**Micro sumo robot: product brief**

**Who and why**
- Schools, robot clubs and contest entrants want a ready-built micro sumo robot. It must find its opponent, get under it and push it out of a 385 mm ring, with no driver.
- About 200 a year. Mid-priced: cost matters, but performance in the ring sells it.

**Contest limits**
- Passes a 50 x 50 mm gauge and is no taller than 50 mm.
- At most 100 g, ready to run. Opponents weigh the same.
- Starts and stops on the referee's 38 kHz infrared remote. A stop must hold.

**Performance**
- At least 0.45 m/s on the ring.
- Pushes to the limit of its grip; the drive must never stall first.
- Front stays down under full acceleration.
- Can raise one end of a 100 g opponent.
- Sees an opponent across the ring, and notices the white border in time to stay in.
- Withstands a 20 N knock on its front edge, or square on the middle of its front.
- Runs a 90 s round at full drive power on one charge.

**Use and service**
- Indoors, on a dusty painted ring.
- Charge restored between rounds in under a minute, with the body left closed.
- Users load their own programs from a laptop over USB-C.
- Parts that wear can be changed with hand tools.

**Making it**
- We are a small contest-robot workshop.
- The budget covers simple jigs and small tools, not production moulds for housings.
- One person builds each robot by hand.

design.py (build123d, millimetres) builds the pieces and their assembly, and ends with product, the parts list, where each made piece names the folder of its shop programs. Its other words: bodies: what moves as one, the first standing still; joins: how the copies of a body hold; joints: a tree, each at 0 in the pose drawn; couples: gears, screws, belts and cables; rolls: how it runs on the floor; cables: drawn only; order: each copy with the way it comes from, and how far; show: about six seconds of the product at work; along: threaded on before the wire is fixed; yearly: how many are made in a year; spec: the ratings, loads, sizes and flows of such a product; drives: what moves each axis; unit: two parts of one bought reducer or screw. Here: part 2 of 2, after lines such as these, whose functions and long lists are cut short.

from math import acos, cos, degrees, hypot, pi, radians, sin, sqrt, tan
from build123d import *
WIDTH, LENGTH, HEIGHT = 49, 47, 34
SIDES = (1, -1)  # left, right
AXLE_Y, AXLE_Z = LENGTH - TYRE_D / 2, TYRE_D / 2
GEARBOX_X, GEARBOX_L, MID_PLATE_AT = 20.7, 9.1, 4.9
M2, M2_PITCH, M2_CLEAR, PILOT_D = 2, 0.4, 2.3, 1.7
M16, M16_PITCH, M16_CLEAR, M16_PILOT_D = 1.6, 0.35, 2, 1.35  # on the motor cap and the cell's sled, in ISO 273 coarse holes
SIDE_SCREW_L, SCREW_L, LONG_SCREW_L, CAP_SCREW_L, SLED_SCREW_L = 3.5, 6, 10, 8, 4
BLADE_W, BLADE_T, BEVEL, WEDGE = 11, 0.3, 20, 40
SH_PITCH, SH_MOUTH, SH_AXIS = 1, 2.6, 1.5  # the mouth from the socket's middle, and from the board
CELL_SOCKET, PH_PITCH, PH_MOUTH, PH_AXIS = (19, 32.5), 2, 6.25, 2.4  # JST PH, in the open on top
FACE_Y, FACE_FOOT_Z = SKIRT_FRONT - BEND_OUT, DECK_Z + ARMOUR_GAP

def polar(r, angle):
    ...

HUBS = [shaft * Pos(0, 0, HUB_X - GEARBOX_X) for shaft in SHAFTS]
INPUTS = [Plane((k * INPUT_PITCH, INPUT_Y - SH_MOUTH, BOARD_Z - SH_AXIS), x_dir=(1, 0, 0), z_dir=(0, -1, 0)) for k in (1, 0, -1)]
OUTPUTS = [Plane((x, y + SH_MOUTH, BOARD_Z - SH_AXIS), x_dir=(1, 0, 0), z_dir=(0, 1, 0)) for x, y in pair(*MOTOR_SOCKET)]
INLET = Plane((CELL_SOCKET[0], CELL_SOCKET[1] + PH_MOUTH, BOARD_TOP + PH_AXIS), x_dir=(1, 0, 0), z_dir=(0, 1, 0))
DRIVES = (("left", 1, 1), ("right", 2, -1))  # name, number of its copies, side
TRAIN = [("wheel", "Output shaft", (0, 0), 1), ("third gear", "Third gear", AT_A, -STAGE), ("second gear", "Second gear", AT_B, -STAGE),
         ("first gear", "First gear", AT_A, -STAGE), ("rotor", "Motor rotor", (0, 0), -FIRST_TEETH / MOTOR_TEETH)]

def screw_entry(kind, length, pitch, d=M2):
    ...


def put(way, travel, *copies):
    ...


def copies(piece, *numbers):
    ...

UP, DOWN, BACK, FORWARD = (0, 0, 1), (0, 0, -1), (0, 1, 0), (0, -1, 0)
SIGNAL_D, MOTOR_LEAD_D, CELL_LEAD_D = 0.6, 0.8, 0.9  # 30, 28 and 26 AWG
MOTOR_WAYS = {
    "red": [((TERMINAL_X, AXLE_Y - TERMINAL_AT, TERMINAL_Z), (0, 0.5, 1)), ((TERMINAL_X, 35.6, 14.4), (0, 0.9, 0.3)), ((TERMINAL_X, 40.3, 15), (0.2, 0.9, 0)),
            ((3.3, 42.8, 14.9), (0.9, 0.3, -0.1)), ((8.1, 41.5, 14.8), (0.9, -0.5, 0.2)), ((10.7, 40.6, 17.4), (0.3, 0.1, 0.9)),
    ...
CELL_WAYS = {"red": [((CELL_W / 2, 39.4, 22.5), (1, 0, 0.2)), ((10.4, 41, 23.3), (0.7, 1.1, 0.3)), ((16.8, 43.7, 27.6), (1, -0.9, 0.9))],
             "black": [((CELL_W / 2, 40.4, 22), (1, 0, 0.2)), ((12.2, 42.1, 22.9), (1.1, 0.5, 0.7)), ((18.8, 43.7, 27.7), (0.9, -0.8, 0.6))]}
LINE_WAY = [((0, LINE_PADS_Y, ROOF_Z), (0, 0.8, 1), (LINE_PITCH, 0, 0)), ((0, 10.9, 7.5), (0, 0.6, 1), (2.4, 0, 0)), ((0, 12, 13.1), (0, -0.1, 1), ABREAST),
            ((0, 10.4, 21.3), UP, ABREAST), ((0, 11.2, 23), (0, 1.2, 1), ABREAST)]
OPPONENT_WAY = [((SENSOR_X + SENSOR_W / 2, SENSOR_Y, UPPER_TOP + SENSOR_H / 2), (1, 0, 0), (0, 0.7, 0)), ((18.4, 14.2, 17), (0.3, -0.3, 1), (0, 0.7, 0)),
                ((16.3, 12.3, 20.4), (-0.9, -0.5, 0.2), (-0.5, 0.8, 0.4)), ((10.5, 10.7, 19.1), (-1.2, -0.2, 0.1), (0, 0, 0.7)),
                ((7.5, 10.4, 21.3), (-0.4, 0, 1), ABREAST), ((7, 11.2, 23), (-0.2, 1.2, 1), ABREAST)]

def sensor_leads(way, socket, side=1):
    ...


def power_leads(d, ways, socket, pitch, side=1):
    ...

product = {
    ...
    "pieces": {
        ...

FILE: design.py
        "Side screw": screw_entry("patch-locked machine screw", SIDE_SCREW_L, M2_PITCH),
        "Ballast screw": screw_entry("patch-locked machine screw", LONG_SCREW_L, M2_PITCH),
        "Sensor screw": screw_entry("patch-locked machine screw", LONG_SCREW_L, M2_PITCH),
        "Line sensor screw": screw_entry("patch-locked machine screw", SCREW_L, M2_PITCH),
        "Cap screw": screw_entry("thread-forming screw", CAP_SCREW_L, -M16_PITCH, M16),
        "Sled screw": screw_entry("thread-forming screw", SLED_SCREW_L, -M16_PITCH, M16),
        "Screw": screw_entry("thread-forming screw", SCREW_L, -M2_PITCH),
    },
    "bodies": {
        "frame": ["Chassis-1"],
        **{f"{side} wheel": [f"{piece}-{n}" for piece in ("Output shaft", "Hub", "Tyre", "Set screw")] for side, n, s in DRIVES},
        **{f"{side} {joint}": [f"{piece}-{n}"] for side, n, s in DRIVES for joint, piece, pin, ratio in TRAIN[1:]},
    },
    "joins": [
        ["Blade-1", "Chassis-1", "glue"],  # by transfer tape, so that it can be turned round
        ["Cell pad-1", "Cell sled-1", "glue"],
        *[[f"Gear cover-{n}", f"Gearbox frame-{n}", "glue"] for side, n, s in DRIVES],  # on the plates only, clear of the gears
        ["Header-1", "Control board-1", "solder"],
        ["Header-1", "Start module-1", "solder"],
        *[[f"Insert-{n}", "Chassis-1", "press"] for side, n, s in DRIVES],  # knurled and melted in
        *[[f"Tyre-{n}", f"Hub-{n}", "press"] for side, n, s in DRIVES],  # stretched on
    ],
    "joints": [{"name": f"{side} {joint}", "type": "hinge", "on": "frame", "moves": f"{side} {joint}",
                "at": [s * GEARBOX_X, AXLE_Y + s * pin[0], AXLE_Z + pin[1]], "axis": [1, 0, 0]}
               for side, n, s in DRIVES for joint, piece, pin, ratio in TRAIN],
    "couples": [{"follows": f"{side} {gear[0]}", "drive": f"{side} {before[0]}", "ratio": gear[3],
                 "between": [f"{gear[1]}-{n}", f"{before[1]}-{n}"], "unit": True}
                for side, n, s in DRIVES for before, gear in zip(TRAIN, TRAIN[1:])],
    # The motors stall at 0.05 N m; the peak is what the bridges' 0.2 A lets them give. The tyres slip at 0.004 to 0.006 N m.
    # With their rotors to spin up, that peak gives the robot 0.9 g. Its mass centre, 12.8 ahead of the axle and 11.9 high, holds the blade down to 1.08 g.
    "drives": [{"joint": f"{side} wheel", "by": [f"Motor can-{n}", f"Output shaft-{n}"], "rated": 0.012, "peak": 0.027, "speed": 3000}
               for side, n, s in DRIVES],
    "rolls": {"along": [0, -1, 0], "wheels": [[f"{side} wheel", f"Tyre-{n}"] for side, n, s in DRIVES]},
    # Supply rails
    #   cell  3.7 V, 2.5 A (25C), 1.9 A at most drawn: cell lead to J1, fuse F1 (2.5 A), Q1, which the slide switch SW1 works
    #         The cell is unplugged for a loose USB charger; the USB-C port only programs the controller.
    #   12 V  0.4 A from boost converter U2: dual bridge U5 (1 A a side), held to 0.2 A a side by R13 and R14; D4 clamps it at 16 V when the motors brake
    #   5 V   0.1 A from boost converter U3, or from USB: controller U1, RGB LED, sensors and start module
    # Left motor: U5 (D9, D11), two leads from J5. Right motor: U5 (D10, D5), two leads from J6. No brakes or encoders.
    # Opponent sensors: A3 at J10 (left) and A1 at J8 (right); line sensor: A2 at J9; three leads each.
    # Stop: the start module takes the remote's command and drops RUN on header J4, which puts both bridges to sleep.
    "cables": [*sensor_leads(LINE_WAY, INPUTS[1]), *power_leads(CELL_LEAD_D, CELL_WAYS, INLET, PH_PITCH),
               *[wire for s, socket in zip(SIDES, INPUTS[::2]) for wire in sensor_leads(OPPONENT_WAY, socket, s)],
               *[wire for s, socket in zip(SIDES, OUTPUTS) for wire in power_leads(MOTOR_LEAD_D, MOTOR_WAYS, socket, SH_PITCH, s)]],
    "order": [
        {"put": ["Chassis-1"]},
        *[put((s, 0, 0), 5, f"Insert-{n}") for side, n, s in DRIVES],
        put(UP, 22, "Upper ballast-1"),
        put(DOWN, 10, "Ballast-1"),
        put(UP, 25, *copies("Ballast screw")),
        put(DOWN, 10, "Line sensor-1"),
        put(DOWN, 12, "Line sensor screw-1"),
        # Each gearbox gets its cover before the motor goes in
        *[step for side, n, s in DRIVES for step in (
            {"group": f"{side} gearmotor", "steps": [{"put": [f"Motor can-{n}", f"Gearbox frame-{n}", *[f"{piece}-{n}" for joint, piece, pin, ratio in TRAIN]]},
                                                     put((s, 0, 0), 15, f"Gear cover-{n}")]},
            put(UP, 25, f"@{side} gearmotor"))],
        put(UP, 15, "Motor cap-1"),
        put(UP, 20, *copies("Cap screw", 1, 2, 3, 4)),
        put(UP, 20, *copies("Opponent sensor")),
        put(UP, 25, *copies("Sensor screw")),
        {"group": "controller", "steps": [{"put": ["Control board-1"]}, put(UP, 5, "Header-1"), put(UP, 5, "Start module-1")]},
        put(UP, 10, "@controller"),
        put(UP, 15, *copies("Screw", 1, 2, 3, 4)),
        # Every socket opens at an edge of the board; each plug is crimped to its part's leads and comes with that part
        put(FORWARD, 8, *copies("Sensor plug", 1, 2, 3)),
        put(BACK, 8, *copies("Motor plug")),
        put(UP, 35, "Armour-1"),
        *[put((s, 0, 0), 6, f"Side screw-{n}") for side, n, s in DRIVES],
        # Each wheel is built and trued aside; the set screw's tip finds the shaft's flat, and the hub stops on the shaft's end
        *[step for side, n, s in DRIVES for step in (
            {"group": f"{side} wheel", "steps": [{"put": [f"Hub-{n}"]}, put([round(v, 4) for v in Plane(HUBS[n - 1]).x_dir], 12, f"Set screw-{n}"),
                                                 put((s, 0, 0), 15, f"Tyre-{n}")]},
            put((s, 0, 0), 15, f"@{side} wheel"))],
        put((0, *polar(1, WEDGE + 90)), 10, "Blade-1"),
        {"group": "sled", "steps": [{"put": ["Cell sled-1"]}, put(FORWARD, 3, "Cell pad-1"), put(UP, 10, "Cell-1")]},
        put(BACK, 32, "@sled"),
        put(UP, 15, "Sled screw-1"),
        put(BACK, 10, "Cell plug-1"),
    ],
    "show": [
        {"light": True, "seconds": 0.5},
        {"move": {"left wheel": 180, "right wheel": -180}, "seconds": 1},
        {"move": {"left wheel": 0, "right wheel": 0}, "seconds": 1},
        {"move": {"roll": 100}, "seconds": 1.5},
        {"move": {"roll": 0}, "seconds": 2},
    ],
    # The width is that over the blade; over hubs and screw heads it is 49.6
    # With the prints' solid walls, the leads and the coat it weighs about 99 g of the class's 100
    "spec": {"size": [WIDTH, LENGTH, HEIGHT], "grams": 98, "volts": 3.7,
             # A head-on hit lands on the blade's edge, or on the armour's face
             "loads": [{"on": piece, "newtons": 20, "way": [0, 1, 0], "at": [0, y, z]}
                       for piece, y, z in (("Blade-1", 0, 0), ("Armour-1", FACE_Y, HEIGHT / 2))]},
}
